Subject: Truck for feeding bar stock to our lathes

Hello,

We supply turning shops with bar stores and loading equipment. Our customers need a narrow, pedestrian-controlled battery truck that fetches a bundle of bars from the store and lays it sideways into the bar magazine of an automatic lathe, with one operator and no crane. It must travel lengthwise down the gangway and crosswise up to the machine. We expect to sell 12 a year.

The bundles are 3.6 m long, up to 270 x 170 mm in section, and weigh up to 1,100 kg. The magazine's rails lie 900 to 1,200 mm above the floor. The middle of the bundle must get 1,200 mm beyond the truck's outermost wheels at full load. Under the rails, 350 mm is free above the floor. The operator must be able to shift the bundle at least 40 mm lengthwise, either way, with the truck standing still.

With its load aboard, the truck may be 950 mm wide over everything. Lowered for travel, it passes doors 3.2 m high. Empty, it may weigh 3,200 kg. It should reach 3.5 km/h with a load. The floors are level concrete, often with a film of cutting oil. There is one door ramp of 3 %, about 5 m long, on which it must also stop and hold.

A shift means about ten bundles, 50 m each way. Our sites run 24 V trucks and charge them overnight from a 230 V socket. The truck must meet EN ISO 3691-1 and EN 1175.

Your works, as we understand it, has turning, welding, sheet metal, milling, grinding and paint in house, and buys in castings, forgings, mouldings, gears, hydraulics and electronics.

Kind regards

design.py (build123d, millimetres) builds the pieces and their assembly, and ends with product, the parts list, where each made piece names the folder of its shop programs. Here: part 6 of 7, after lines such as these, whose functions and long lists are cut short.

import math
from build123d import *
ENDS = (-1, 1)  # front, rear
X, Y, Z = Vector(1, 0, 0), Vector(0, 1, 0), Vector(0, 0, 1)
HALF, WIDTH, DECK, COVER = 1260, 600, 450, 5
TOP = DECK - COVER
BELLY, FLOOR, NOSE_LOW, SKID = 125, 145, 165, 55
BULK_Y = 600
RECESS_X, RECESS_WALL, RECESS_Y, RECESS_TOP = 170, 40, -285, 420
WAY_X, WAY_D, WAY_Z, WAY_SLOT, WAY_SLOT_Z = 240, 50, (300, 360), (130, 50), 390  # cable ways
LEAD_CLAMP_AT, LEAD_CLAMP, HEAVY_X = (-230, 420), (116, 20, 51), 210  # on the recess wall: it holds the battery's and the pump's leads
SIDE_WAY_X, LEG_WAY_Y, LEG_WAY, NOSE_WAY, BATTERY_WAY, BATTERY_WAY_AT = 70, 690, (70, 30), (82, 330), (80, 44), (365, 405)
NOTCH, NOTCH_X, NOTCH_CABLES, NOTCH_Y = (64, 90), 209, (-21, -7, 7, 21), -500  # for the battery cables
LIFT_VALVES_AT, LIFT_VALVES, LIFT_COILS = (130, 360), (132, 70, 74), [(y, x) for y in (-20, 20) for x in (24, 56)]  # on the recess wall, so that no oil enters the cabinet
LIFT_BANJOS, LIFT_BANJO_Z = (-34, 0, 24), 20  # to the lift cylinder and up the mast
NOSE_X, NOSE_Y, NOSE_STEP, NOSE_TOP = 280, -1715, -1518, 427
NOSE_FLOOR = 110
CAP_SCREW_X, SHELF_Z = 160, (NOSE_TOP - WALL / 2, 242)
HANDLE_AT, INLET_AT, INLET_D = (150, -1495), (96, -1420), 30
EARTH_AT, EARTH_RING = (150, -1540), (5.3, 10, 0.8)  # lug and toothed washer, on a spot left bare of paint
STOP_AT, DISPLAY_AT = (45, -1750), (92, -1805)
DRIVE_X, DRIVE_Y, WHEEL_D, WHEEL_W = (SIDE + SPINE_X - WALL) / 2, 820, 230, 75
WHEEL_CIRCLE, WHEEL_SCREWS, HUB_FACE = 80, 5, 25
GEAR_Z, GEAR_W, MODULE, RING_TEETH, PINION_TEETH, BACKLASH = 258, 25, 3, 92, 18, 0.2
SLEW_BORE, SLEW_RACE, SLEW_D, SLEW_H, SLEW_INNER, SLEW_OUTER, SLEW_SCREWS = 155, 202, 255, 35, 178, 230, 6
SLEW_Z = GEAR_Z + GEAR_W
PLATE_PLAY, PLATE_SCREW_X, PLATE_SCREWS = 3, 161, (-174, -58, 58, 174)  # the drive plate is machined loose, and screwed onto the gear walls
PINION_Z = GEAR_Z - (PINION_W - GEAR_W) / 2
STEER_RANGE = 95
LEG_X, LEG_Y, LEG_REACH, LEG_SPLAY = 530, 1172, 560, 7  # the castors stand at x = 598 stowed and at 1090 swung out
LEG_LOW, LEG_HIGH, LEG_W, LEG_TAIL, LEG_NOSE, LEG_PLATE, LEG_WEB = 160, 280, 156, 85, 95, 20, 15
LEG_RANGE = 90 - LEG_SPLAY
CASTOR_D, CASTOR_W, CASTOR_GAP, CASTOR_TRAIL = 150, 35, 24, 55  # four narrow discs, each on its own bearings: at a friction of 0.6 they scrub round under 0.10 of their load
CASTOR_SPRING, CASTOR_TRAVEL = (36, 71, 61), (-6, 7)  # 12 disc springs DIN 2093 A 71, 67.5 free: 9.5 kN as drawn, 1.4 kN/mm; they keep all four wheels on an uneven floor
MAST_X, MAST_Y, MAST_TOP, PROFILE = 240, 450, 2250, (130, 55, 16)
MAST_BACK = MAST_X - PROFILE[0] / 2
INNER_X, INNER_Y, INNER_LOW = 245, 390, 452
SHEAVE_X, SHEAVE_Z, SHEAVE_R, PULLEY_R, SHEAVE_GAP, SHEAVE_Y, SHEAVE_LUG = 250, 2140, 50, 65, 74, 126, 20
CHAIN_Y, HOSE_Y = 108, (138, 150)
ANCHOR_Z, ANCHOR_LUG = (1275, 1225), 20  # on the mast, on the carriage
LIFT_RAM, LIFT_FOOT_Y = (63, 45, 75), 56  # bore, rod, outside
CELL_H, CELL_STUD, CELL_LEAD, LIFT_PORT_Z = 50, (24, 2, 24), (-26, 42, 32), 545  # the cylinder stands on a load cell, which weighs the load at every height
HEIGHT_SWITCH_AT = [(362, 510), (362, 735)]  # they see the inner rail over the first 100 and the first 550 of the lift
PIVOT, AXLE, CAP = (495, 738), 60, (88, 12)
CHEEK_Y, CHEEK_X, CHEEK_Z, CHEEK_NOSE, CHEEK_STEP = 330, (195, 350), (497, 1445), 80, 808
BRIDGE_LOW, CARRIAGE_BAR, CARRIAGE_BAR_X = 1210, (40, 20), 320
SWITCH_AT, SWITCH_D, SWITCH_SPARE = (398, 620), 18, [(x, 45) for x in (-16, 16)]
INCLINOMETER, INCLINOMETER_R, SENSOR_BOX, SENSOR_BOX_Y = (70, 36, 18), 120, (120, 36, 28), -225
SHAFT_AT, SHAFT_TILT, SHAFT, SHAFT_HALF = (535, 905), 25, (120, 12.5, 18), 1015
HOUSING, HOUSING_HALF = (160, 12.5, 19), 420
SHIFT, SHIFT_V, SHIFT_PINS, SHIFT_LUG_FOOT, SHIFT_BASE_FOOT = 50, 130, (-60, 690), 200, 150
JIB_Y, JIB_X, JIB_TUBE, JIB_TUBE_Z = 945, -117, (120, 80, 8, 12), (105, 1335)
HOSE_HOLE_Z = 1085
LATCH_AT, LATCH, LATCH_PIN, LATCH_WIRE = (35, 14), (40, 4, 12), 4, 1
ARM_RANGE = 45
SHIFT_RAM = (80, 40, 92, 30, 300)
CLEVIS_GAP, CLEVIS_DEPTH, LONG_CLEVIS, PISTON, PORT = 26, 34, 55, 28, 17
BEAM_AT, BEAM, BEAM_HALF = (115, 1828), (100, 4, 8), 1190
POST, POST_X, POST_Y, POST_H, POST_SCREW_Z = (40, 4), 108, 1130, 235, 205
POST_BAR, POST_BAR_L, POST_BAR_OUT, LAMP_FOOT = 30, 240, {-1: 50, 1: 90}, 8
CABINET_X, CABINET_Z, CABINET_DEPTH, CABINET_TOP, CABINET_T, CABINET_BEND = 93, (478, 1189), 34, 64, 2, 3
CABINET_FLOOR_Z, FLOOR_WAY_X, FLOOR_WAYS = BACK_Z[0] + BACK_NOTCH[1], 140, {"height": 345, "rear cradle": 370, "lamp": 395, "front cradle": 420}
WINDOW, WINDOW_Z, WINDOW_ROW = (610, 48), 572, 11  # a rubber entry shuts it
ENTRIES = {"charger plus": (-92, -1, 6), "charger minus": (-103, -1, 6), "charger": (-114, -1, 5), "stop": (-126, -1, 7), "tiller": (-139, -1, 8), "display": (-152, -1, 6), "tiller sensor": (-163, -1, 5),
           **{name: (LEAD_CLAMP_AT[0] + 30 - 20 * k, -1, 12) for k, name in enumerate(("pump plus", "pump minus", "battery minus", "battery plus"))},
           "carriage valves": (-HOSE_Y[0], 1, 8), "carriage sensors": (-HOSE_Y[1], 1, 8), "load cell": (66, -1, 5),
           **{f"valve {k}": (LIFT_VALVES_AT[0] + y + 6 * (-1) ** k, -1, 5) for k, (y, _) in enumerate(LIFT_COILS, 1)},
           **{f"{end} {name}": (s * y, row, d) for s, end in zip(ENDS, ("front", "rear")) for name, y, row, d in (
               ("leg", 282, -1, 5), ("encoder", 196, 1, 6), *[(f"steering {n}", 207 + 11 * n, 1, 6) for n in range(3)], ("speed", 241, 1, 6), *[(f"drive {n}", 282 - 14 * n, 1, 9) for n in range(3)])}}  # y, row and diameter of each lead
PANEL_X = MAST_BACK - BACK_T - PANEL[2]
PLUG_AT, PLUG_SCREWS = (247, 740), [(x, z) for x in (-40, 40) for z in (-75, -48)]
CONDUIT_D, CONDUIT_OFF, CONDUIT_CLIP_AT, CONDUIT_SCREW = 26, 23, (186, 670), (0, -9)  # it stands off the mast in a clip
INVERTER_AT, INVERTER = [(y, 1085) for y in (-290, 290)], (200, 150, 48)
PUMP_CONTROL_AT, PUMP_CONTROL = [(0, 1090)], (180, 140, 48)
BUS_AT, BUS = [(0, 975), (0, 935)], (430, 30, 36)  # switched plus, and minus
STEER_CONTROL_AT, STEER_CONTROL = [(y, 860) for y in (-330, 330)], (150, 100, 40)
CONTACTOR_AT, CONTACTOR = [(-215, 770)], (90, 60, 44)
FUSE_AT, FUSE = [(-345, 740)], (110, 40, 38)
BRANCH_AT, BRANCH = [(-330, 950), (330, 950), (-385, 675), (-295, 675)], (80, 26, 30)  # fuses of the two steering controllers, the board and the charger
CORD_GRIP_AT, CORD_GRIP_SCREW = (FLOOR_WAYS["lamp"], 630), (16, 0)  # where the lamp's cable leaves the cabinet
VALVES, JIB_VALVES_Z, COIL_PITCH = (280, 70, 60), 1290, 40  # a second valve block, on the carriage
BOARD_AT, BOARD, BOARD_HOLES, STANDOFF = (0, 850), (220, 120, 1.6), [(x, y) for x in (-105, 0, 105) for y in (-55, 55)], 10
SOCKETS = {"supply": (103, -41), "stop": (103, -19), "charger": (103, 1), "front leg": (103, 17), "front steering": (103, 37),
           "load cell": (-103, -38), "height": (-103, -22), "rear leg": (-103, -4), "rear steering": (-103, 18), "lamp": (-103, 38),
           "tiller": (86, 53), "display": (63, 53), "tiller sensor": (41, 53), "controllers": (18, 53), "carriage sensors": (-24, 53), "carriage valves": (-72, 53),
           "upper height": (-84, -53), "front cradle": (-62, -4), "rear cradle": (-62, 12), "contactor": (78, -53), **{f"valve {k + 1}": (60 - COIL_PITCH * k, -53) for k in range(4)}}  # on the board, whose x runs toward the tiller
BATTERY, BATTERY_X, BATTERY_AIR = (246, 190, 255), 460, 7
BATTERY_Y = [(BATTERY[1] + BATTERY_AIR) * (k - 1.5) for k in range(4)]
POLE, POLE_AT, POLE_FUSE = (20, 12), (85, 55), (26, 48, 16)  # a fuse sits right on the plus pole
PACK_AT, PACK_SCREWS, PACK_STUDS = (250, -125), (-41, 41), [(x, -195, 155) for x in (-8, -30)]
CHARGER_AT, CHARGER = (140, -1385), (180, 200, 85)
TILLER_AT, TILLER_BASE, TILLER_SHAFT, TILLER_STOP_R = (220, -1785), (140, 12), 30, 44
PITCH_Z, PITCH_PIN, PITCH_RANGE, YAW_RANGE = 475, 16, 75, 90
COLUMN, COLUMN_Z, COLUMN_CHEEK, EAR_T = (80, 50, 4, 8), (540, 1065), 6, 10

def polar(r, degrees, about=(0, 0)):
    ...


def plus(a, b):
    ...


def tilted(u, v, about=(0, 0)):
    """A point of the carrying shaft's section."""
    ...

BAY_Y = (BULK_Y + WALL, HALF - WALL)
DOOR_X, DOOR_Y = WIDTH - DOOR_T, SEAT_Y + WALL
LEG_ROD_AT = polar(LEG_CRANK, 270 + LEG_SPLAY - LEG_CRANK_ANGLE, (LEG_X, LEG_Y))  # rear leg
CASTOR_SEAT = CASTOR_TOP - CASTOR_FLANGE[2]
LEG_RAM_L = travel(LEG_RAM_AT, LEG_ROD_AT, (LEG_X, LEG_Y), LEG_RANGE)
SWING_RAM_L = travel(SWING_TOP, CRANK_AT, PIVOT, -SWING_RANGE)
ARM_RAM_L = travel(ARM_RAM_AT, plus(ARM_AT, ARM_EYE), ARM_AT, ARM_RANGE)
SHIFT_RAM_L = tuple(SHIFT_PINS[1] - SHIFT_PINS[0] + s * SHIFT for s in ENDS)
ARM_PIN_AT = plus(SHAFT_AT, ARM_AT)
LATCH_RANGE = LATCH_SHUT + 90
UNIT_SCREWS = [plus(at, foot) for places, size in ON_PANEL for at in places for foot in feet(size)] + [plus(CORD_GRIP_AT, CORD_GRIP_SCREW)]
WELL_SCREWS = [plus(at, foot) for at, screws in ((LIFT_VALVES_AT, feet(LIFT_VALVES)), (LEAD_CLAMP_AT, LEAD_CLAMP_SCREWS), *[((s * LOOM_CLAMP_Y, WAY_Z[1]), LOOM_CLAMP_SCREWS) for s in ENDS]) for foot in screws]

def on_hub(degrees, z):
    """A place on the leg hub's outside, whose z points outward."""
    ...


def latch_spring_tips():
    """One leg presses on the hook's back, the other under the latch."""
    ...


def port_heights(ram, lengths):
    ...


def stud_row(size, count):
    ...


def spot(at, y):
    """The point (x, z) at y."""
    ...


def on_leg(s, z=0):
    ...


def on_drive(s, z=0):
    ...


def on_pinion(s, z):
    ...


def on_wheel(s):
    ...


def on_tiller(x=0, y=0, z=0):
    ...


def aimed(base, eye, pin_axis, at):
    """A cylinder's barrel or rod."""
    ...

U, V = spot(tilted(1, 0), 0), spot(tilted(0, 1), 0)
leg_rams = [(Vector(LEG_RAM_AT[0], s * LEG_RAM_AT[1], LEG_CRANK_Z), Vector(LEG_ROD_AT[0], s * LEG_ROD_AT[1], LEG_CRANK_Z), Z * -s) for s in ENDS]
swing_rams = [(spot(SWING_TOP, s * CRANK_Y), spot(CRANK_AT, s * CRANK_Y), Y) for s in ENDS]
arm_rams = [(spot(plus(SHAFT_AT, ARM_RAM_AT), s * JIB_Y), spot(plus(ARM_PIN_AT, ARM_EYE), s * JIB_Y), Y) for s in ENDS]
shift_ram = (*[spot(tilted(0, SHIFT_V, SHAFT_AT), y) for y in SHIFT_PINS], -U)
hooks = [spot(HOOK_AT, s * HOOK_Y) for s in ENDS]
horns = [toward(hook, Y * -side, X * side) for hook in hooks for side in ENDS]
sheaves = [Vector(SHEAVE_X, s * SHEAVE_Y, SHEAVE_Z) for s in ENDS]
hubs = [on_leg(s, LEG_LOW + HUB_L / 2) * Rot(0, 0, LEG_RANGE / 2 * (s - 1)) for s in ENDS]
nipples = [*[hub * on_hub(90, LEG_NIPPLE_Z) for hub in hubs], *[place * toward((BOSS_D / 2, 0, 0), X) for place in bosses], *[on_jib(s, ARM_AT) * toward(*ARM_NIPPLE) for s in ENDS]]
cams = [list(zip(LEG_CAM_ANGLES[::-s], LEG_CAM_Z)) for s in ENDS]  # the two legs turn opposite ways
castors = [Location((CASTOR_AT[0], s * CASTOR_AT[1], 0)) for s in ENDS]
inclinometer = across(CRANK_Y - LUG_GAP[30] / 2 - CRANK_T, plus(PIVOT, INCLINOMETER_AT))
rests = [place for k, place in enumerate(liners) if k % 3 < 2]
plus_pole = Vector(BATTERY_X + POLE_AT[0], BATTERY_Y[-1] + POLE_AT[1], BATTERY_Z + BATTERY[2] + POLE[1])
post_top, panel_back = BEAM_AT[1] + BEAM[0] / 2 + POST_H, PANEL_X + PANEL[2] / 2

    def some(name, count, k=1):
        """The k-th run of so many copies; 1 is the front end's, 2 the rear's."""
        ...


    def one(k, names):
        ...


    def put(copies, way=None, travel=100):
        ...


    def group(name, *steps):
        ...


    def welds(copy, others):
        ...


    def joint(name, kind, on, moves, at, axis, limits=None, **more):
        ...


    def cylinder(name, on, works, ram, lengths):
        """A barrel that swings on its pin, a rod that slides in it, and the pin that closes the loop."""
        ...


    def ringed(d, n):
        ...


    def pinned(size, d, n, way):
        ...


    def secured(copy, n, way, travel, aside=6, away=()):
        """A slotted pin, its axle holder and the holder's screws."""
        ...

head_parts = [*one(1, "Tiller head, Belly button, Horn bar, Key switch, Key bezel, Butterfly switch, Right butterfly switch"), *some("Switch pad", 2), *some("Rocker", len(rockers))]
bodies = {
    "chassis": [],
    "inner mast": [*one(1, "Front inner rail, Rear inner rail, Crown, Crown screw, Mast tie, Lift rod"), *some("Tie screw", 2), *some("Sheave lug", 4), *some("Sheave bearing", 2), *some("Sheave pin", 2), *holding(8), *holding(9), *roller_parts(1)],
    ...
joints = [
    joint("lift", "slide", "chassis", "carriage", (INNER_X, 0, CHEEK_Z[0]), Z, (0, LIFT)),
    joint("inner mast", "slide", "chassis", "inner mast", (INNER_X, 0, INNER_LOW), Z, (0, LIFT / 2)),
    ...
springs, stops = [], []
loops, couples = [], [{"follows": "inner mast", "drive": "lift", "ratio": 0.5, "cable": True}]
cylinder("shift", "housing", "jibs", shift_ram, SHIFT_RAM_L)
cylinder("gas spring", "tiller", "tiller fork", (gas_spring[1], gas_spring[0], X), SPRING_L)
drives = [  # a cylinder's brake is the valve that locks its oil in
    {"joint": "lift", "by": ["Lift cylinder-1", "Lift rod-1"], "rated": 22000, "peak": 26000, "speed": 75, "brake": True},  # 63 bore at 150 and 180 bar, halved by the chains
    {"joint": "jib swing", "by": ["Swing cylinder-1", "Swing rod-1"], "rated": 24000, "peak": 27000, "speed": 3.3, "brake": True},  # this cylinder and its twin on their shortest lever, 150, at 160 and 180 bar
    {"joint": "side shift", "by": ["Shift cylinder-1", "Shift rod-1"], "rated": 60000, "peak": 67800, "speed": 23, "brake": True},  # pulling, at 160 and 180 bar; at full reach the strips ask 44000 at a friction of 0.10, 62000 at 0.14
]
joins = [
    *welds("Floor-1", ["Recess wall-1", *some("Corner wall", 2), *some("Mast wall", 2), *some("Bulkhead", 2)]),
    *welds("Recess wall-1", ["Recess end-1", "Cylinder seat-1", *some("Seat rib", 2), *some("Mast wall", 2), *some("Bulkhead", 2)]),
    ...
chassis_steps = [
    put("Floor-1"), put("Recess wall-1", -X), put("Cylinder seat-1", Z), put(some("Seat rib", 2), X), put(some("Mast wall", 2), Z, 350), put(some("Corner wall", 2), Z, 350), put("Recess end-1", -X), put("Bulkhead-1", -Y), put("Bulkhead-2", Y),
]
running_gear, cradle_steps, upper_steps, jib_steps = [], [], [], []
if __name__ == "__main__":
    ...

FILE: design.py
    for k, (s, end) in enumerate(zip(ENDS, ("front", "rear")), 1):
        End, out = end.capitalize(), Y * s
        bodies.update({
            f"{end} drive": [*one(k, "Gearbox, Drive motor, Drive brake, Ring gear, Slewing inner ring"), *some("Ring gear screw", SLEW_SCREWS, k)],
            f"{end} wheel": [*one(k, "Wheel hub, Drive wheel"), *some("Wheel screw", WHEEL_SCREWS, k)],
            f"{end} pinion": one(k, "Steering shaft, Pinion, Pinion washer, Pinion screw"),
            f"{end} leg": [*one(k, "Leg bottom, Leg top, Leg hub, Leg crank, Grease nipple, Castor pot, Castor spring"), *some("Leg web", 2, k), *some("Leg end", 2, k), *some("Leg bush", 2, k), *some("Leg cam screw", 2, k),
                           *some("Castor screw", 4, k)],
            f"{end} castor plunger": [f"Castor plunger-{k}"],
            f"{end} castor": [f"Castor fork-{k}"],
            f"{end} castor wheels": [f"Castor wheels-{k}"],
            f"{end} leg barrel": [f"Leg cylinder-{k}"],
            f"{end} leg rod": [f"Leg rod-{k}", f"Small pin-{k}", *ringed(20, k)],
            f"{end} sheave": [f"Sheave-{k}"],
            f"{end} hose pulley": [f"Hose pulley-{k}"],
            f"{end} swing barrel": [f"Swing cylinder-{k}"],
            f"{end} swing rod": [f"Swing rod-{k}"],
            f"{end} arm": [*one(k, "Extra arm, Eye bush"), *some("Arm bush", 2, k), f"Grease nipple-{4 + k}"],
            f"{end} arm barrel": [f"Arm cylinder-{k}"],
            f"{end} arm rod": [f"Arm rod-{k}", f"Small pin-{4 + k}", *ringed(20, 4 + k)],
            f"{end} hook": [*one(k, "Hook block, Hook washer"), *some("Load hook", 2, k), *some("Latch spring", 2, k), f"Small pin-{6 + k}", *ringed(20, 6 + k)],
        })
        castor = castors[k - 1].position + Z * CASTOR_D / 2
        joints += [
            joint(f"{end} steering", "hinge", "chassis", f"{end} drive", on_drive(s, SLEW_Z).position, Z, (-STEER_RANGE, STEER_RANGE)),
            joint(f"{end} wheel", "hinge", f"{end} drive", f"{end} wheel", on_wheel(s).position, X),
            joint(f"{end} pinion", "hinge", "chassis", f"{end} pinion", on_pinion(s, PINION_Z).position, Z),
            joint(f"{end} leg", "hinge", "chassis", f"{end} leg", on_leg(s, LEG_HIGH).position, Z * s, (0, LEG_RANGE)),
            joint(f"{end} castor spring", "slide", f"{end} leg", f"{end} castor plunger", castor + Z * 125, Z, CASTOR_TRAVEL, holds_by=one(k, "Castor pot, Castor plunger")),  # it reaches down only where the floor falls away
            joint(f"{end} castor", "hinge", f"{end} castor plunger", f"{end} castor", castor + Z * 85, Z),
            joint(f"{end} castor wheels", "hinge", f"{end} castor", f"{end} castor wheels", castor + Y * CASTOR_TRAIL, X),
            *[joint(f"{end} {name}", "hinge", "inner mast", f"{end} {name}", sheaves[k - 1], Y) for name in ("sheave", "hose pulley")],
            joint(f"{end} arm", "hinge", "jibs", f"{end} arm", spot(ARM_PIN_AT, s * JIB_Y), -Y, (0, ARM_RANGE)),
            joint(f"{end} hook", "hinge", f"{end} arm", f"{end} hook", hooks[k - 1], Y, holds_by="load"),
        ]
        springs.append({"copy": f"Castor spring-{k}", "from": [f"{end} leg", [castor.X, castor.Y, CASTOR_SEAT]], "to": [f"{end} castor plunger", [castor.X, castor.Y, CASTOR_SEAT - CASTOR_SPRING[2]]]})
        for n, side, name in zip((2 * k - 1, 2 * k), ENDS, (f"{end} inner latch", f"{end} outer latch")):
            on_horn = lambda p: list((horns[n - 1] * Pos(p)).position)
            bodies[name] = [f"Hook latch-{n}"]
            joints.append(joint(name, "hinge", f"{end} hook", name, on_horn(Vector(LATCH_AT)), Y * side, (0, LATCH_RANGE)))
            springs.append({"copy": f"Latch spring-{n}", **{key: [body, on_horn(tip)] for key, body, tip in zip(("from", "to"), (f"{end} hook", name), latch_spring_tips())}})
            stops += [{"joint": name, "at": at, "between": one(n, "Hook latch, Load hook")} for at in (0, LATCH_RANGE)]
        cylinder(f"{end} leg", "chassis", f"{end} leg", leg_rams[k - 1], LEG_RAM_L)
        cylinder(f"{end} swing", "carriage", "housing", swing_rams[k - 1], SWING_RAM_L)
        cylinder(f"{end} arm", "jibs", f"{end} arm", arm_rams[k - 1], ARM_RAM_L)
        couples.append({"follows": f"{end} pinion", "drive": f"{end} steering", "ratio": -RING_TEETH / PINION_TEETH, "between": one(k, "Pinion, Ring gear")})
        drives += [
            # Each stage of the brake holds 120 N m at the wheel. The first ones give 2.1 kN, or 0.075 g on the empty truck, and stop it from creeping before the second ones fall in.
            # All four give 4.2 kN: they hold the laden truck on 11 %, and the stop button halts it from 1.1 m/s in 0.85 m
            {"joint": f"{end} wheel", "by": one(k, "Gearbox, Wheel hub"), "rated": 80, "peak": 240, "speed": 550, "brake": True},
            {"joint": f"{end} steering", "by": one(k, "Steering motor, Steering shaft"), "rated": 240, "peak": 400, "speed": 85, "brake": True},  # 204:1 in all; 1.4 N m at the motor, 2.3 and 38 A at the peak
            # Pulling on its shortest lever, 69, at 160 and 180 bar; scrubbing a laden castor round asks 700 at most. Swung out, the piston stands on its end, and the oil holds 6 kN at the castor against folding
            {"joint": f"{end} leg", "by": one(k, "Leg cylinder, Leg rod"), "rated": 2550, "peak": 2850, "speed": 15, "brake": True},
            {"joint": f"{end} arm", "by": one(k, "Arm cylinder, Arm rod"), "rated": 2350, "peak": 2550, "speed": 8, "brake": True},  # pulling on its shortest lever, 90, at 165 and 180 bar; where the load is greatest the lever is 146
        ]
        joins += [
            *welds(f"{End} spine-1", [f"{End} wall-1", f"Gear wall-{2 * k}", *one(k, "Bulkhead, Ballast plate, Leg deck, Leg lug"), *some("Leg cylinder lug", 2, k)]),  # the gear walls are tacked in with a drive plate screwed on as their jig
            *welds(f"Ballast plate-{k}", [f"{End} wall-1"]),
            *welds(f"Bulkhead-{k}", [f"Corner wall-{k}", *some("Leg cylinder lug", 2, k)]),
            *welds(f"Leg deck-{k}", [f"Leg pad-{k}", f"{End} wall-1"]),
            *[[*one(k, pair), "weld"] for pair in ("Corner wall, Mast wall", "Leg pad cap, Leg pad")],
            *welds(f"Leg hub-{k}", one(k, "Leg bottom, Leg top, Leg crank")),
            *[join for name in ("Leg bottom", "Leg top") for join in welds(f"{name}-{k}", [*some("Leg web", 2, k), *some("Leg end", 2, k)])],
            *welds(f"{End} rail-1", [*one(1, "Middle cross, Top cross, Cabinet back"), f"Head cheek-{k}"]),
            *welds(f"{End} inner rail-1", some("Roller stub", 2, k)),
            *welds(f"Carriage cheek-{k}", [f"Axle seat-{k}", *some("Roller stub", 2, 2 + k)]),
            *welds(f"Swing gusset-{k}", [f"Carriage cheek-{k}", *some("Swing lug", 2, k)]),
            *welds(f"Shaft boss-{k}", some("Swing crank", 2, k)),
            *[join for plate in some("Jib plate", 2, k) for join in welds(plate, [f"Jib key-{k}", *some("Jib web", 2, k)])],
            *[[pad, seat, "weld"] for pad, seat in zip(some("Jib pad", 4, k), [f"{name}-{n}" for n in (2 * k, 2 * k - 1) for name in ("Jib web", "Jib plate")])],
            *welds(f"Jib tube-{k}", [f"Jib end-{k}", *some("Jib cheek", 2, k), *some("Jib splice", 2, k), *some("Arm bracket", 2, k)]),
            *[[*one(n, pair), "weld"] for pair in ("Jib cheek, Jib splice", "Jib plate, Jib ring") for n in (2 * k - 1, 2 * k)],
            *welds(f"Hook block-{k}", some("Load hook", 2, k)),
            *welds(f"Cradle stub-{k}", [*some("Cradle plate", 2, k), *some("Cradle collar", 2, k)]),
            *[join for plate in some("Cradle plate", 2, k) for join in welds(plate, some("Cradle web", 3, k))],
            *[[copy, f"{seat}-{k}", "press"] for name, seat in (("Leg bush", "Leg hub"), ("Shaft bush", "Shaft boss"), ("Arm bush", "Extra arm")) for copy in some(name, 2, k)],
            *[[*one(k, pair), "press"] for pair in ("Eye bush, Extra arm", "Hose grommet, Jib tube", "Deck plug, Leg deck")],
            *[[copy, f"{End} rail-1", "press"] for copy in some("Way grommet", 2, k)],
            [f"Edge trim-{k}", f"Side guard-{k}", "clamp"],
        ]
        chassis_steps += [put(f"{End} spine-1", X), put(f"Ballast plate-{k}", Z, 150), put(some("Gear wall", 2, k), -Z, 250), put(f"{End} wall-1", out), put([f"Leg lug-{k}", *some("Leg cylinder lug", 2, k)], X, 250), put(f"Leg deck-{k}", Z), put(f"Leg pad-{k}", Z), put(f"Leg pad cap-{k}", Z)]
        running_gear += [
            put(f"{End} ballast-1", -Z, 300), put(some("End ballast screw", 2, k), Z, 130), put(f"Drive plate-{k}", Z, 170), put(some("Drive plate screw", 2 * len(PLATE_SCREWS), k), Z, 150),
            put(one(k, "Steering motor, Steering shaft"), Z, 220), put(some("Steering motor screw", 4, k), Z, 130), put(f"Pinion-{k}", -Z, 300), put(f"Pinion washer-{k}", -Z, 300), put(f"Pinion screw-{k}", -Z, 300),
            group(f"{end} drive unit", put(one(k, "Gearbox, Wheel hub, Drive motor, Drive brake")), put(f"Drive wheel-{k}", -X, 150), put(some("Wheel screw", WHEEL_SCREWS, k), -X),
                  put(f"Gear guard-{2 * k - 1}", -X, 150), put(f"Gear guard-{2 * k}", X, 150), put(f"Ring gear-{k}", Z, 200), put(one(k, "Slewing inner ring, Slewing outer ring"), Z, 200), put(some("Ring gear screw", SLEW_SCREWS, k), Z, 200)),
            put(f"@{end} drive unit", -Z, 450), put(some("Slewing ring screw", SLEW_SCREWS, k), Z, 150), put(some("Gear guard screw", 4, k), -Z, 250),
            put(f"Leg switch-{k}", X, 220), put(some("Leg switch screw", 2, k), X, 220),
            {**put(one(k, "Leg cylinder, Leg rod"), X, 200), "turn": {"at": list(leg_rams[k - 1][1]), "axis": list(Z * s), "angle": 12}}, *secured(f"Leg pin-{k}", k, -Z, 70),
            group(f"{end} support leg", put(f"Leg bottom-{k}"), put(f"Leg hub-{k}", Z), put(some("Leg web", 2, k), Z), put(some("Leg end", 2, k), Z), put(f"Leg top-{k}", Z, 200),
                  put(f"Leg crank-{k}", Vector(LEG_ROD_AT[0] - LEG_X, s * (LEG_ROD_AT[1] - LEG_Y), 0).normalized()), put(f"Leg bush-{2 * k - 1}", -Z), put(f"Leg bush-{2 * k}", Z),
                  *[put(copy, (hubs[k - 1] * on_hub(degrees, 0)).z_axis.direction, 30) for copy, degrees in zip([*some("Leg cam screw", 2, k), f"Grease nipple-{k}"], [*[degrees for degrees, _ in cams[k - 1]], 90])],
                  put(one(k, "Castor pot, Castor plunger, Castor spring, Castor fork, Castor wheels"), -Z, 120), put(some("Castor screw", 4, k), Z)),
            put(f"@{end} support leg", X, 250), put(f"Leg shims-{k}", X, 130), put(f"Kingpin-{k}", Z, 360), put(f"Axle cap-{2 * k - 1}", -Z), put(f"Cap screw-{2 * k - 1}", -Z), put(f"Axle cap-{2 * k}", Z), put(f"Cap screw-{2 * k}", Z),
            put(f"Small pin-{k}", Z, 140), *[put(copy, [Z * -14, -out * 130, X * 200]) for copy in ringed(20, k)], put(f"Deck plug-{k}", Z, 20), put(f"Leg skirt-{k}", X), put(some("Skirt screw", 2, k), X),
        ]
        jib_steps += [
            group(f"{end} sleeve", put(f"Jib plate-{2 * k - 1}"), put([f"Jib key-{k}", *some("Jib web", 2, k)], Y), put(f"Jib plate-{2 * k}", Y), put(f"Jib ring-{2 * k - 1}", -Y), put(f"Jib ring-{2 * k}", Y), put(some("Jib pad", 4, k), Z, 550)),
            put(f"@{end} sleeve", out, 150), put(some("Jib key screw", 2, k), U),
            group(f"{end} arm", put(f"Extra arm-{k}"), put([f"Arm bush-{2 * k - 1}", f"Eye bush-{k}"], -Y), put(f"Arm bush-{2 * k}", Y), put(f"Grease nipple-{4 + k}", nipples[3 + k].z_axis.direction, 30)),
            group(f"{end} hook", put(f"Hook block-{k}"), *[put(one(n, "Load hook, Hook latch, Latch spring"), X * side) for n, side in zip((2 * k - 1, 2 * k), ENDS)]),
            group(f"{end} jib", put(f"Jib tube-{k}"), put(f"Jib end-{k}", Z), put(some("Jib cheek", 2, k), Z), put(f"Jib splice-{2 * k - 1}", -Y), put(f"Jib splice-{2 * k}", Y), put(some("Arm bracket", 2, k), -X), put(f"Hose grommet-{k}", -X),
                  put(f"@{end} arm", Z, 450), put(f"Arm pin-{k}", -Y), *[put(copy, Y, 14) for copy in ringed(25, k)], put(f"Keeper screw-{k}", -Y),
                  put(one(k, "Arm cylinder, Arm rod"), -X, 150), *pinned("Small", 20, 2 + k, -Y), *pinned("Small", 20, 4 + k, -Y),
                  put(f"Hook washer-{k}", -out), put(f"@{end} hook", -out), *pinned("Small", 20, 6 + k, -out), put(f"Jib stop screw-{k}", X)),
            put(f"@{end} jib", Z, 600), put(f"Jib bolt-{k}", -Y, 130), put(f"Jib nut-{k}", Y),
        ]
        cradle_steps += [
            group(f"{end} cradle", put(f"Cradle stub-{k}"), put(f"Cradle plate-{2 * k - 1}", -Y, 250), put(some("Cradle web", 3, k), Y), put(f"Cradle plate-{2 * k}", Y, 250), put(f"Cradle collar-{2 * k - 1}", -Y, 250), put(f"Cradle collar-{2 * k}", Y, 250)),
            put(f"@{end} cradle", out),
        ]
        upper_steps += [
            put(f"Stub screw-{k}", -X), put(f"Top liner-{k}", Z), put(some("Top liner screw", 2, k), Z), put(f"Post bar-{k}", Z, 250), put(f"Post screw-{k}", X),
            put(f"Lead grommet-{k}", [X * 30, Z * 150]), put(f"Cradle switch-{k}", -Z), put(some("Cradle switch screw", 2, k), -Z),
            *[step for n in (2 * k - 1, 2 * k) for way in [rests[n - 1].z_axis.direction] for step in (put(f"Liner plate-{n}", way), put(f"Liner-{n}", way), put(some("Liner screw", 2, n), way))],
        ]

    def anchored(k):
        return [step for n in (2 * k - 1, 2 * k) for step in (group(f"anchor {n}", put(f"Chain anchor-{n}"), put(f"Anchor lock nut-{n}", -Z)), put(f"@anchor {n}", Z, 300), put(f"Anchor nut-{n}", -Z, 40))]

    def rollers(k, way):
        pair = (2 * k - 1, 2 * k)
        return [put(some("Roller stub", 2, k), way), *[put(one(n, "Roller bearing, Mast roller"), way) for n in pair], put(some("Snap ring 45", 2, k), way, 30),
                put(some("Roller shims", 2, k), way, 50), *[put(one(n, "Side roller holder, Side roller"), way, 50) for n in pair]]

    order = [
        *chassis_steps, put("Nose floor-1", -Y), put("Nose side-1", X), put("Nose gusset-1", Z), put("Nose wall-1", -Y), put(some("Tiller shelf", 2), -Y), put("Side plate-1", -X), put(one(1, "Deck ledge, Nose bar"), Z),
        put("Side ballast-1", Z, 340), put(some("Side ballast screw", 2), X), *running_gear,
        group("outer mast", put("Middle cross-1"), put(one(1, "Front rail, Rear rail"), X), put(one(1, "Top cross, Cabinet back"), -X), put(one(1, "Cabinet floor, Cabinet roof"), -X), put("Head cheek-1", -Y), put("Head cheek-2", Y), put(some("Mast anchor lug", 2), X, 150),
              put("Cover stop-1", -Y), put("Cover stop-2", Y), put("Cabinet grommet-1", X), put(some("Lead grommet", 4, 2), Z, 20)),
        put("@outer mast", Z, 350), put(some("Packer", 4), X, 420), put(some("Mast screw", 4, 1), Y), put(some("Mast screw", 4, 2), -Y), put(some("Way grommet", 2, 1), Y), put(some("Way grommet", 2, 2), -Y),
        put([*one(1, "Valve block, Lead clamp"), *some("Loom clamp", 2)], X, 450), put(some("Well screw", len(WELL_SCREWS)), X),
        put(one(1, "Pack manifold, Pack motor, Pack pump, Pack tank"), X, 420), put(some("Pack screw", 2), -Z), put("Battery grommet-1", [Y * -60, Z * 150]), put("Battery tray-1", X, 300), put(some("Battery tray screw", 2), Z, 350),
        group("lift cylinder", put(one(1, "Lift cylinder, Lift rod")), put("Load cell-1", -Z, 40)), put("@lift cylinder", [Z * 20, X * 150]), put(some("Lift cylinder screw", 2), [Z * 45, X * 150]), put("Cylinder guide-1", Z, 1000), put("Cylinder guide-2", Z, 150), put("Guide plate-1", -X), put(one(1, "Guide screw, Top guide screw"), -X),
        *anchored(1),
        put(one(1, "Front cover, Rear cover, Deck strip"), [Z * 8, X * -400]), put(some("Cover screw", 4), Z), put(some("Cover screw", 4, 2), Z), put(some("Strip screw", 4), Z), put("Deck grommet-1", Z),
        group("shaft housing", put("Shaft housing-1"), put(some("Swing crank", 4), -V, 150), put("Shaft boss-1", -Y, 150), put("Shaft boss-2", Y, 150), put(some("Shift cylinder lug", 2), V),
              put(["Shaft bush-1", "Shaft bush-3"], -Y), put(["Shaft bush-2", "Shaft bush-4"], Y), put(some("Grease nipple", 2, 2), nipples[2].z_axis.direction), put("Stow cam screw-1", -Y),
              put("Inclinometer-1", -Y), put(some("Inclinometer screw", 2), -Y)),
        group("carriage", put("Carriage bridge-1"), put([*some("Swing lug", 4), *some("Carriage anchor lug", 2)], -X), put("Carriage cheek-1", -Y), put("Carriage bar-1", Y), put("Carriage cheek-2", Y), put(some("Swing gusset", 2), Z),
              put("Axle seat-1", -Y), put("Axle seat-2", Y), *rollers(3, -Y), *rollers(4, Y), *anchored(2),
              put("@shaft housing", X + Z * 0.5, 450), put(some("Axle shims", 2), X, 130), put("Main axle-1", -Y, 700), put("Axle cap-5", -Y), put("Cap screw-5", -Y), put("Axle cap-6", Y), put("Cap screw-6", Y),
              *[step for k, s in enumerate(ENDS, 1) for step in (put(one(k, "Swing cylinder, Swing rod"), -X, 250), *secured(f"Load pin-{k}", 2 + k, Y * -s, 95, 20, [X * -150]), *secured(f"Lug pin-{k}", 4 + k, Y * -s, 95))],
              put("Stow switch-1", -Y), put(some("Stow switch screw", 2), -Y), put(one(1, "Jib valve block, Sensor box"), X), put(some("Jib valve screw", 4), X)),
        group("inner mast", put("Crown-1"), put([*one(1, "Front inner rail, Rear inner rail"), *some("Sheave lug", 4)], -Z), *rollers(1, -Y), *rollers(2, Y),
              *[step for k, s in enumerate(ENDS, 1) for step in (put(one(k, "Sheave bearing, Sheave, Hose pulley"), -Z, 150), *secured(f"Sheave pin-{k}", 7 + k, Y * s, 130))],
              put("@carriage", -Z, 1050), put("Mast tie-1", X), put(some("Tie screw", 2), X)),
        put("@inner mast", Z, 1850), put("Crown screw-1", Z),
        group("carrying shaft", put("Carrying shaft-1"), put("Shaft end-1", -Y), put("Shaft end-2", Y), put("Shift saddle-1", V), put("Shift lug-1", V)),
        put("@carrying shaft", Y, 1500),
        *[put(some(name, 4, k + 1)[n::2], [Y * s * 150, V * 150] if k == 1 else [Y * s * 800]) for name in ("Slide strip", "Strip shim") for k in range(4) for n, s in enumerate(ENDS)],
        *[put(some("Slide strip screw", 8, k), way, 30) for k, way in enumerate((U, V, -U, [V * -30, U * 300]), 1)], put(one(1, "Shift cylinder, Shift rod"), V), *secured("Lug pin-3", 7, U, 95), *pinned("Large", 30, 1, U),
        *jib_steps,
        put("Battery pad-1", X, 300), *[put(block, X, 300) for block in some("Battery", 4)], put(some("Battery spacer", 3), X, 300),
        put(some("Strap rod", 2), Z, 320), put(some("Strap nut", 2), -Z), put("Battery strap-1", [Z * 25, X * 200]), put(some("Strap nut", 2, 2), Z), put("Battery fuse-1", [Z * 10, X * 100]), put("Pole screw-1", Z, 30),
        group("battery door", put("Load wall-1"), put("Battery pad-2", -X)), put("@battery door", X), put(some("Door screw", 6), X), put("Battery lid-1", [Z * 8, X * 300]), put("Deck rail-1", Z), put(some("Lid clip", 4), Z), put([*some("Lid screw", 2), *some("Rail screw", 4), *some("Clip screw", 4)], Z),
        put(some("Height switch", 2), -X), put(some("Height switch screw", 4), -X),
        put("Panel-1", -X), put(some("Panel screw", 4), -X), put([*some("Inverter", 2), *some("Bus bar", 2), *some("Steering controller", 2), *some("Steering fuse", 2), *one(1, "Pump controller, Main contactor, Main fuse, Control fuse, Charger fuse, Cord grip"), *some("Standoff", len(BOARD_HOLES))], -X),
        put(some("Unit screw", len(UNIT_SCREWS)), -X), put("Valve board-1", -X), put(some("Board screw", len(BOARD_HOLES)), -X),
        group("cabinet cover", put("Cabinet cover-1"), put("Cover liner-1", X), put("Cabinet gasket-1", X)), put("@cabinet cover", -X), put(some("Cabinet screw", 2, 1), -Y), put(some("Cabinet screw", 2, 2), Y),
        put("Battery plug-1", -Y), put(some("Plug screw", 4), -Y), put("Conduit clip-1", -Y), put("Conduit screw-1", -Y),
        put(some("Side guard", 2), -X, 200), put("Edge trim-1", -Y, 50), put("Edge trim-2", Y, 50), put("Clear guard-1", -X, 200), put(some("Guard clip", 6), -X), put(some("Guard screw", 6), -X),
        group("beam", put("Beam-1"), put("Beam bracket-1", -Y, 800), put("Beam bracket-2", Y, 800), put(some("Post", 2), Z), *cradle_steps),
        put("@beam", -X, 800), put(some("Packer", 4, 2), X, 150), put(some("Bracket screw", 4, 1), -Y), put(some("Bracket screw", 4, 2), Y), *upper_steps, put(some("Lead grommet", 2, 2), -Z, 20), put("Warning lamp-1", Z), put("Lamp screw-1", Z),
        put("Charger-1", Z, 250), put(some("Charger screw", 2), Z, 200), *[put(copy, Z, 200) for copy in one(1, "Earth lock washer, Earth lug, Earth screw")],
        group("nose lid", put("Nose lid-1"), put(one(1, "Mains inlet, Lid handle"), Z), put("Inlet nut-1", -Z), put(some("Handle screw", 2), Z)),
        put("Nose tray-1", Z), put(some("Tray screw", 2), Z), put(one(1, "Grommet, Lid buffer"), Z), put("@nose lid", Z), put(some("Nose lid screw", 2), Z),
        put("Tiller bush-1", Z), put("Tiller bush-2", -Z),
        group("nose cap", put("Nose cap-1"), put("Nose top-1", Z), put(one(1, "Stop collar, Display"), Z), put("Stop button-1", Z), put(one(1, "Stop contacts, Display nut"), -Z, 300)),
        put("@nose cap", Z, 300), put(some("Nose cap screw", 2), -Y),
        group("tiller fork", put("Swivel plate-1"), put("Tiller shaft-1", -Z), put([*some("Tiller ear", 2), "Spring lug-1"], Z), put("Stop pin-1", -Z)),
        put("@tiller fork", Z, 250), *[put(copy, -Z) for copy in ringed(30, 2)], put("Sensor magnet-1", -Z), put("Tiller sensor-1", -Z), put(some("Sensor screw", 2), -Z),
        group("tiller", put("Tiller column-1"), put(some("Column cheek", 2), -Z), put("Spring lug-2", X), put("Holder-1", -Y), put("Holder screw-1", -X), put("Holder screw-2", X),
              put(head_parts, Z), put(some("Head screw", 2), Y)),
        put("@tiller", Z), put("Tiller pin-1", -X), *[put(copy, X, 14) for copy in ringed(PITCH_PIN, 1)], put(one(1, "Gas spring, Gas spring rod"), X), put(some("Shoulder screw", 2), X),
        put("Bar bundle-1", [Z * 150, X * 400]),
    ]

    # ---- Slings, chains, hoses and cables ----

    def cable(d, *stretches, finish="black rubber", r=None):
        """Each stretch is a body and corners on it; the corners are rounded to 4.5 diameters."""
        corners = [(body, Vector(p)) for body, *points in stretches for p in points]
        legs = [b - a for (_, a), (_, b) in zip(corners, corners[1:])]
        through = [(*corners[0], legs[0])]
        for k, (body, p) in enumerate(corners[1:-1]):
            before, after = legs[k], legs[k + 1]
            room = min(before.length * (0.5 if k else 0.95), after.length * (0.5 if k < len(legs) - 2 else 0.95))
            cut = min((r or 4.5 * d) * math.tan(math.radians(before.get_angle(after)) / 2), room)
            through += [(body, p - before.normalized() * cut, before), (body, p + after.normalized() * cut, after)]
        through.append((*corners[-1], legs[-1]))
        kept = [q for q, last in zip(through, [None] + through) if not last or (q[1] - last[1]).length > 1]
        return {"d": d, "finish": finish, "through": [[body, list(p), list(way.normalized())] for body, p, way in kept]}

    def over_sheave(y, r):
        return ("inner mast", *[spot(polar(r / math.cos(math.radians(15)), degrees, (SHEAVE_X, SHEAVE_Z)), y) for degrees in range(165, 0, -30)])

    def up_the_mast(d, start, y, end):
        """Over the hose pulley, and under the carriage's bridge."""
        near, far, turn, low = SHEAVE_X - PULLEY_R, SHEAVE_X + PULLEY_R, jib_valve_x + 22, BRIDGE_LOW - 75
        return cable(d, ("chassis", *start, (near + 25, y, WINDOW_Z + 170), (near, y, WINDOW_Z + 400), (near, y, ANCHOR_Z[0])), over_sheave(y, PULLEY_R),
                     ("carriage", (far, y, low), (turn, end.Y, low), (turn, end.Y, end.Z - 40), end), r=PULLEY_R)

    def up_the_jib(d, s, start, lane, y, end, stand_off):
        """From the carriage in a loop under the jib, and through its tube to the arm's cylinder."""
        hole = spot(plus(SHAFT_AT, (JIB_X - JIB_TUBE[0] / 2 + 4, HOSE_HOLE_Z)), s * JIB_Y + y)
        return cable(d, ("carriage", *start, (start[-1][0], start[-1][1], CHEEK_STEP + 60 + lane)), ("housing", (jib_valve_x + 12, s * (HOUSING_HALF + 180), SHAFT_AT[1] + 20 + lane)),
                     ("jibs", (jib_valve_x - 15, s * (JIB_Y - 200), SHAFT_AT[1] - HOSE_LOOP + lane), (jib_valve_x - 15, hole.Y, SHAFT_AT[1] - HOSE_LOOP + lane), (jib_valve_x + 5, hole.Y, SHAFT_AT[1] + 120),
                      hole + Vector(28, 0, -28), hole + Vector(-28, 0, 28), (end.X - stand_off, hole.Y, end.Z - 110 - 5 * stand_off)), (f"{'front' if s < 0 else 'rear'} arm barrel", end + Vector(-stand_off, 0, -45), end))

    def ports(ram, sizes, lengths):
        place = aimed(*ram, ram[0])
        return [(place * Pos(-sizes[2] / 2 - PORT / 2, 0, z)).position for z in port_heights(sizes, lengths)]

    def studs(at, size, count):
        return [Vector(PANEL_X - size[2] - 1, *plus(at, stud)) for stud in stud_row(size, count)]

    def signal_socket(at, size):
        return Vector(PANEL_X - 16, at[0], at[1] - size[1] / 2 - 8)

    def terminal(name):
        return Vector(PANEL_X - STANDOFF - 9, BOARD_AT[0] - SOCKETS[name][0], BOARD_AT[1] + SOCKETS[name][1])

    def link(d, a, b, x=None):
        """A short lead between two terminals in the cabinet; it rises to x where it crosses others."""
        return cable(d, ("chassis", a, *([(x, p.Y, p.Z) for p in (a + (b - a) * 0.25, a + (b - a) * 0.75)] if x else []), b))

    def out_of_cabinet(start, name, x):
        """Down the inside of the cover, over the links between the units, and out through the lead's own hole in the entry."""
        y, row, _ = ENTRIES[name]
        drop, z = min(70, (start.Z - WINDOW_Z - 60) / 2), WINDOW_Z + row * WINDOW_ROW
        return [start, (LOOM_X, start.Y + (y - start.Y) / 4, start.Z - drop), (LOOM_X, y, min(start.Z - 2 * drop, WINDOW_Z + 170)), (LOOM_X, y, z), (x, y, z)]

    def through_floor(name):
        """From the board down through the cabinet's floor."""
        y = FLOOR_WAYS[name]
        return [terminal(name), (FLOOR_WAY_X - 8, (y + BOARD[0] / 2) / 2, 770), (FLOOR_WAY_X - 8, y, 700), *([(PANEL_X - 8, y, CORD_GRIP_AT[1] + z) for z in (25, -25)] if name == "lamp" else []), (FLOOR_WAY_X, y, CABINET_FLOOR_Z + 35)]

    def up_to_beam(name, n):
        """Out by the notch under the cabinet, and up the rear rail."""
        x, y, z = MAST_BACK - 10, MAST_Y + 18 + 7 * n, CABINET_FLOOR_Z - 22 - 9 * n
        return [*through_floor(name), (FLOOR_WAY_X, FLOOR_WAYS[name], z), (x, MAST_Y - 12, z), (x, y, z), (x, y, BEAM_AT[1] - 200)]

    def lower_way(s, lane):
        return [(WAY_X + lane[0], s * y, WAY_Z[0] + lane[1]) for y in (MAST_Y - 50, DOOR_Y + 25)]

    def to_bay(s, start, name, lane):
        """Down the well, on through clamp and sleeve under the mast, and through the bulkhead into the drive's bay."""
        x, z = WAY_X + lane[0], WAY_Z[1] + lane[1]
        return [*out_of_cabinet(start, name, x), (x, ENTRIES[name][0], z), (x, s * (DOOR_Y + 20), z), (x, s * (BULK_Y - 20), WAY_SLOT_Z + lane[1])]

    def along_side(s, lane, to):
        """Across the bay and along the side plate."""
        y, z = s * (LEG_WAY_Y + lane[0]), WAY_SLOT_Z + lane[1]
        return [(WAY_X + lane[0], y, z), (SIDE_WAY_X + lane[0], y, z), (SIDE_WAY_X + lane[0], s * to, z)]

    def steering_loop(s, lane, z, entry=WAY_SLOT_Z + 12):
        """A loose loop in the bay gives the 180 that a lead winds round the motor at full lock; it keeps to the half away from the steering motor."""
        near, far = s * (BAY_Y[0] + 22), s * (DRIVE_Y - LEAD_R)
        return [(WAY_X + lane, near, entry), (DRIVE_X - 95, near, z), (DRIVE_X - 95, far, z)]

    def to_nose(name, lane):
        return [*to_bay(-1, terminal(name), name, lane), *along_side(-1, lane, 10 - NOSE_STEP + 20)]

    def through_nose_wall(lane, to):
        return [(NOSE_WAY[0] + lane[0], y, NOSE_WAY[1] + lane[1]) for y in (NOSE_Y + 70, to)]

    def lift_port(y, z, out=0):
        """On the face of the valve block in the well."""
        return Vector(RECESS_X + LIFT_VALVES[2] + out, LIFT_VALVES_AT[0] + y, LIFT_VALVES_AT[1] + z)

    LOOM_X, LINK_X, HOSE, POWER, LEAD_R = CABINET_X + 11, CABINET_X + 24, 10, 12, 108
    HOSE_LOOP = 190  # hangs under each jib, for the side shift and the longer setting
    SHIFT_LOOP = 210  # the side shift's hoses hang in a loop under the main axle, which slackens as the jibs swing out
    inverters, steerers = [studs(at, INVERTER, 5) for at in INVERTER_AT], [studs(at, STEER_CONTROL, 5) for at in STEER_CONTROL_AT]
    pump, contactor, fuse = studs(PUMP_CONTROL_AT[0], PUMP_CONTROL, 3), studs(CONTACTOR_AT[0], CONTACTOR, 2), studs(FUSE_AT[0], FUSE, 2)
    plus_bar, minus_bar = [studs(at, BUS, 6) for at in BUS_AT]
    banjos = [lift_port(y, LIFT_BANJO_Z + 9, 8) for y in LIFT_BANJOS]
    jib_valve_x, jib_valve_z = CHEEK_X[1] + VALVES[2] / 2, JIB_VALVES_Z - VALVES[1] / 2 + 2
    poles = [Vector(BATTERY_X + side * POLE_AT[0], y + side * POLE_AT[1], plus_pole.Z + 5) for y in BATTERY_Y for side in ENDS]
    plug_y, notch_x, branches = -MAST_Y - 18, [NOTCH_X + x for x in NOTCH_CABLES], [studs(at, BRANCH, 2) for at in BRANCH_AT]
    charger_z = NOSE_LOW + NOSE_FLOOR + CHARGER[2]
    box_ports = [Vector(CHEEK_X[1] + 12, SENSOR_BOX_Y + y, JIB_VALVES_Z - SENSOR_BOX[1] / 2 + 2) for y in (-40, -30, -20, 20, 30, 40)]

    # Supply: four gel blocks in series give 24 V, 160 Ah; a fuse of 200 A on the plus pole, plug and main fuse 160 A, then the main contactor and two bus bars, all on 35 mm2. Neither pole is on the frame.
    #   Switched 24 V: two traction inverters (45 A each, 150 A for seconds, three phases on 16 mm2), the pump controller (DC motor, 125 A on 35 mm2),
    #     and over a 50 A fuse each the two steering controllers (45 A peak, three phases on 6 mm2). Under full pump load the drives only creep.
    #   Control 24 V, over a 15 A fuse to the valve board, and on over 3 A and the key switch: with the key out nothing draws current and no coil is live.
    #     The board makes 5 V, 0.3 A for its processor, its CAN driver and the tiller sensor. Tiller head, display and controllers share one CAN bus.
    #   Charging: 230 V from the fused inlet to the charger, whose earth has its own screw in the frame; 25 A on 4 mm2 over a 30 A fuse to the main fuse.
    #   Over one multi-core lead each, an inverter reads its motor's speed sensor and feeds both stages of its brake, and a steering controller reads its encoder and feeds its brake.
    #   Key, stop button and the charger's drive-away contact lie in series in the feed of the contactor's coil (0.5 A) and of the board's relay: drives fall dead, brakes and holding valves shut.
    #   The head's rockers command lift, swing, arms, side shift, legs and the way of travel over the CAN bus.
    #   The ten valve coils (0.8 A each) are fed over the stop button's other contact and that relay, which shuts only while a rocker is held and the board has read no driver shorted.
    #   The board also drives the lamp (0.25 A). Each of its sensors has 0 V and a supply of its own: two leg switches, two height switches, two cradle switches, the load cell, the tiller sensor's two channels,
    #     and over the carriage's sensor box the stow switch, two arm end switches, two load pins and the inclinometer.
    # Interlocks; a broken wire reads as the unsafe state, and the two height switches check each other at every lowering:
    #   Until both legs are out, carriage, arms and jibs only go home, and the truck travels only lengthwise. The legs fold only with all three at home and the hooks empty.
    #   The load cell gives the load, load pins and angle its moment; all of it passes through them, also where a piston stands on its end, and trapped oil does not.
    #     Over 1100 kg, or 12.9 kN m about the castors, only the moves that lessen it are left.
    #   While a cradle switch sees bars, or a load has been set down with the jibs at home, swing and arms stay at home and the lift stops at 550, where the slings have the bundle over the lips.
    #     With a load on the hooks, swing and arms work over the cradles only above that height.
    #   Swing and arms reach out only after a last move of 300 toward the store or machine, read from the drives' speed sensors and steering encoders: it trails the castors inward.
    #   While the load cell feels a bundle and the jibs are away from home, the drives are locked.
    #   It also creeps while the wheels lag the tiller by over 15 degrees, and it brakes if the tiller's channels disagree, and at both ends of the tiller's swing.
    conduit = [(PLUG_AT[0] + x, -MAST_Y - CONDUIT_OFF, PLUG_AT[1] + z) for x, z in ((-46, 58), (-56, 160), (-140, 108), (-126, 0), (CONDUIT_CLIP_AT[0] - PLUG_AT[0], -35), (CONDUIT_CLIP_AT[0] - PLUG_AT[0], -135))]
    cables = [
        *[cable(POWER, ("chassis", a, b)) for a, b in zip(poles[1::2], poles[2::2])],
        *[cable(POWER, ("chassis", pole, *turn, (BATTERY_WAY_AT[0] + side * 20, -MAST_Y + 30, BATTERY_WAY_AT[1] + 4), (BATTERY_WAY_AT[0] + side * 20, NOTCH_Y - 30 - side * 7, BATTERY_WAY_AT[1]), (x, NOTCH_Y, WAY_SLOT_Z - 10 - side * 6),
                        (x, NOTCH_Y, DECK + 50), (PLUG_AT[0] - side * 14, plug_y, PLUG_AT[1] - 130), (PLUG_AT[0] - side * 14, plug_y, PLUG_AT[1] - 82)))
          for side, x, pole, turn in ((-1, notch_x[3], poles[0], []), (1, notch_x[2], plus_pole + Vector(0, -POLE_FUSE[1], POLE_FUSE[2] / 2), [(WIDTH - 32, BATTERY_Y[-1] - 70, DECK - 22), (WIDTH - 32, BATTERY_Y[0] - 20, DECK - 22), (BATTERY_X - 70, BATTERY_Y[0] - 60, DECK - 22)]))],
        *[cable(POWER, ("chassis", *[Vector(p) + Y * side * 6.5 for p in conduit], (gate, NOTCH_Y, DECK + 50), (gate, NOTCH_Y, DECK - 50),
                        (gate, -BULK_Y + 14, WAY_Z[0] + 70), (gate, -BULK_Y + 16, WAY_Z[0] + 8), *lower_way(-1, (side * -7, 8))[::-1], (HEAVY_X, ENTRIES[name][0], WAY_Z[0] + 38 + side * 8),
                        *out_of_cabinet(end, name, HEAVY_X)[::-1]), r=3 * POWER)
          for side, gate, end, name in ((1, notch_x[0], fuse[0], "battery plus"), (-1, notch_x[1], minus_bar[1], "battery minus"))],
        cable(CONDUIT_D, ("chassis", *conduit, (sum(notch_x[:2]) / 2, NOTCH_Y, DECK + 50), (sum(notch_x[:2]) / 2, NOTCH_Y, DECK + 4)), r=3 * POWER),
        link(POWER, fuse[1], contactor[0]), link(POWER, contactor[1], plus_bar[1], LINK_X), link(POWER, plus_bar[2], pump[0]), link(POWER, minus_bar[4], pump[2], LINK_X),
        *[cable(POWER, ("chassis", *out_of_cabinet(stud, name, HEAVY_X), (HEAVY_X, ENTRIES[name][0], FLOOR + z + 4), (PACK_AT[0] + x, PACK_AT[1] + y, FLOOR + z + 4)), r=3 * POWER)
          for stud, name, (x, y, z) in zip(pump, ("pump plus", "pump minus"), PACK_STUDS)],
        *[cable(ENTRIES[name][2], ("chassis", *to_bay(-1, start, name, (x, -13)), *along_side(-1, (x, -13), to), *end))
          for name, start, x, to, end in (("charger plus", branches[3][1], 7, HALF + 65, [(CHARGER_AT[0] - 30, CHARGER_AT[1], charger_z + z) for z in (22, 0)]), ("charger minus", minus_bar[2], 0, HALF + 65, [(CHARGER_AT[0] - 50, CHARGER_AT[1], charger_z + z) for z in (22, 0)]),
                                          ("charger", terminal("charger"), -7, HALF + 30, [(SIDE_WAY_X - 25, CHARGER_AT[1] - 135, charger_z), (CHARGER_AT[0] - 30, CHARGER_AT[1] - 135, charger_z - 69), (CHARGER_AT[0], CHARGER_AT[1] - 108, charger_z - 69)]))],
        cable(7, ("chassis", (*INLET_AT, DECK - 32), (*INLET_AT, charger_z + 22), (CHARGER_AT[0] + 40, CHARGER_AT[1] - 60, charger_z + 34), (CHARGER_AT[0] + 40, CHARGER_AT[1] + 40, charger_z + 34), (CHARGER_AT[0] + 40, CHARGER_AT[1] + 40, charger_z))),
        cable(3, ("chassis", (*INLET_AT, DECK - 32), (INLET_AT[0], INLET_AT[1] - 10, charger_z + 25), *[(EARTH_AT[0], EARTH_AT[1] + y, z) for y, z in ((38, charger_z + 25), (38, NOSE_LOW + NOSE_FLOOR + 3), (15, NOSE_LOW + NOSE_FLOOR + 3))]), finish="#9bb52a plastic"),
        link(6, fuse[1], branches[2][1]), link(6, contactor[0], branches[3][0], LINK_X),
        cable(6, ("chassis", branches[2][0], (LINK_X, -415, 785), (LINK_X, -250, 806), (LINK_X, -150, 809), terminal("supply"))),
        cable(6, ("chassis", terminal("supply"), (LINK_X, -60, 830), (LINK_X, 38, 890), minus_bar[3])),
        cable(5, ("chassis", *[signal_socket(CONTACTOR_AT[0], CONTACTOR) + Vector(0, y, z) for y, z in ((0, 0), (0, -35), (60, -35), (60, 55))], terminal("contactor"))),
        cable(5, ("chassis", signal_socket(PUMP_CONTROL_AT[0], PUMP_CONTROL), (LINK_X + 12, -5, 1000), (LINK_X + 12, -15, 915), terminal("controllers"))),
        *[cable(5, ("chassis", *out_of_cabinet(terminal(f"valve {k}"), f"valve {k}", RECESS_X + x), (RECESS_X + x, ENTRIES[f"valve {k}"][0], LIFT_VALVES_AT[1] + LIFT_VALVES[1] / 2 + 53))) for k, (_, x) in enumerate(LIFT_COILS, 1)],
        cable(5, ("chassis", *out_of_cabinet(terminal("load cell"), "load cell", INNER_X + CELL_LEAD[0]), *[(INNER_X + CELL_LEAD[0], y, TOP + CELL_LEAD[2]) for y in (ENTRIES["load cell"][0], CELL_LEAD[1])])),
        cable(5, ("chassis", *through_floor("height"), (FLOOR_WAY_X, FLOOR_WAYS["height"], HEIGHT_SWITCH_AT[0][1]), (PANEL_X - 10, HEIGHT_SWITCH_AT[0][0] - 4, HEIGHT_SWITCH_AT[0][1]))),
        cable(5, ("chassis", terminal("upper height"), (PANEL_X - 14, 180, 780), (PANEL_X - 6, HEIGHT_SWITCH_AT[1][0], 780), (PANEL_X - 6, HEIGHT_SWITCH_AT[1][0], HEIGHT_SWITCH_AT[1][1] + 13))),
        cable(8, ("chassis", *to_nose("tiller", (0, -5)), (TILLER_AT[0], NOSE_Y + 55, NOSE_WAY[1] + 30), (TILLER_AT[0], NOSE_Y + 55, PITCH_Z + 85)),
              ("tiller", on_tiller(z=PITCH_Z - 5), on_tiller(z=COLUMN_Z[1] - 55))),
        cable(7, ("chassis", *to_nose("stop", (-9, -5)), *through_nose_wall((-12, -12), STOP_AT[1] + 10), (*STOP_AT, NOSE_TOP - 62))),
        cable(6, ("chassis", *to_nose("display", (8, -5)), *through_nose_wall((10, 0), DISPLAY_AT[1]), (*DISPLAY_AT, NOSE_TOP + COVER - 45))),
        cable(5, ("chassis", *to_nose("tiller sensor", (15, -5)), *through_nose_wall((8, -12), TILLER_AT[1]), (NOSE_WAY[0] + 20, TILLER_AT[1], SHELF_Z[1] - 40), on_tiller(-27, 0, SHELF_Z[1] - 40))),
        cable(5, ("chassis", *up_to_beam("lamp", 1), (PANEL_X + 1, MAST_Y + 36, BEAM_AT[1] - 130), (PANEL_X + 1, MAST_Y + 36, BEAM_AT[1] - 56),
                  (BEAM_AT[0] + 44, POST_Y - 35, BEAM_AT[1] - 56), (BEAM_AT[0] + 57, POST_Y + 14, BEAM_AT[1] - 56), (BEAM_AT[0] + 55, POST_Y + 14, BEAM_AT[1] + 80), (POST_X + 26, POST_Y + 14, BEAM_AT[1] + 140), (POST_X + 26, POST_Y + 14, post_top + POST_BAR_OUT[1] + 12))),
        # Two eight-core cables for constant flexing: six coils and their feed; 24 V, 0 V and six signals
        *[up_the_mast(8, out_of_cabinet(terminal(name), name, WAY_X), ENTRIES[name][0], end)
          for name, end in (("carriage valves", Vector(jib_valve_x + 18, -112, jib_valve_z)), ("carriage sensors", Vector(CHEEK_X[1] + 16, SENSOR_BOX_Y, JIB_VALVES_Z - SENSOR_BOX[1] / 2 - 8)))],
        cable(5, ("carriage", *[(SWITCH_AT[0] + x, -CHEEK_Y - 10, SWITCH_AT[1] + z) for x, z in ((-10, -14), (-10, -70), (55, -70), (50, 20), (-15, 215))], (box_ports[0].X, -CHEEK_Y + 22, CHEEK_STEP + 200), box_ports[0] - Z * 60, box_ports[0]), r=32),
        cable(5, ("carriage", box_ports[5], box_ports[5] - Z * 75, (box_ports[5].X, 150, BRIDGE_LOW - 15), (box_ports[5].X, 150, PIVOT[1])),
              ("housing", *[(inclinometer * Pos(x, -INCLINOMETER[1] / 2 - y, z)).position for x, y, z in ((-45, 50, 30), (0, 50, 16), (0, 8, 16))])),
        # Thermoplastic hoses DN 5, least radius 30, for 7 l/min at 180 bar: power unit to the first block, thence to the lift cylinder and over the pulley to the carriage
        *[cable(13, ("chassis", (port.X + out, PACK_AT[1] + y, FLOOR + 150), (port.X + out, PACK_AT[1] + y, port.Z), port + X * out, port), r=39) for port, out, y in ((lift_port(-38, -22), 39, 24), (lift_port(-18, -22), 56, -24))],
        cable(13, ("chassis", banjos[0], (banjos[0].X, banjos[0].Y, LIFT_PORT_Z), (INNER_X, LIFT_RAM[2] / 2 + 12, LIFT_PORT_Z))),
        *[up_the_mast(HOSE, [banjo, (banjo.X, y, WINDOW_Z)], y, Vector(jib_valve_x + 18, y - 40, jib_valve_z)) for banjo, y in zip(banjos[1:], HOSE_Y)],
        *[cable(HOSE, ("carriage", (jib_valve_x, side * 7, jib_valve_z), (jib_valve_x, side * 7, PIVOT[1] - SHIFT_LOOP)),
                ("housing", *[spot(tilted(HOUSING[0] / 2 + 22, v, SHAFT_AT), port.Y) for v in (-HOUSING[0] / 2 - 22, SHIFT_V + SHIFT_RAM[2] / 2 + PORT / 2)]), ("shift barrel", port))
          for side, port in zip(ENDS, ports(shift_ram, SHIFT_RAM, SHIFT_RAM_L))],
    ]
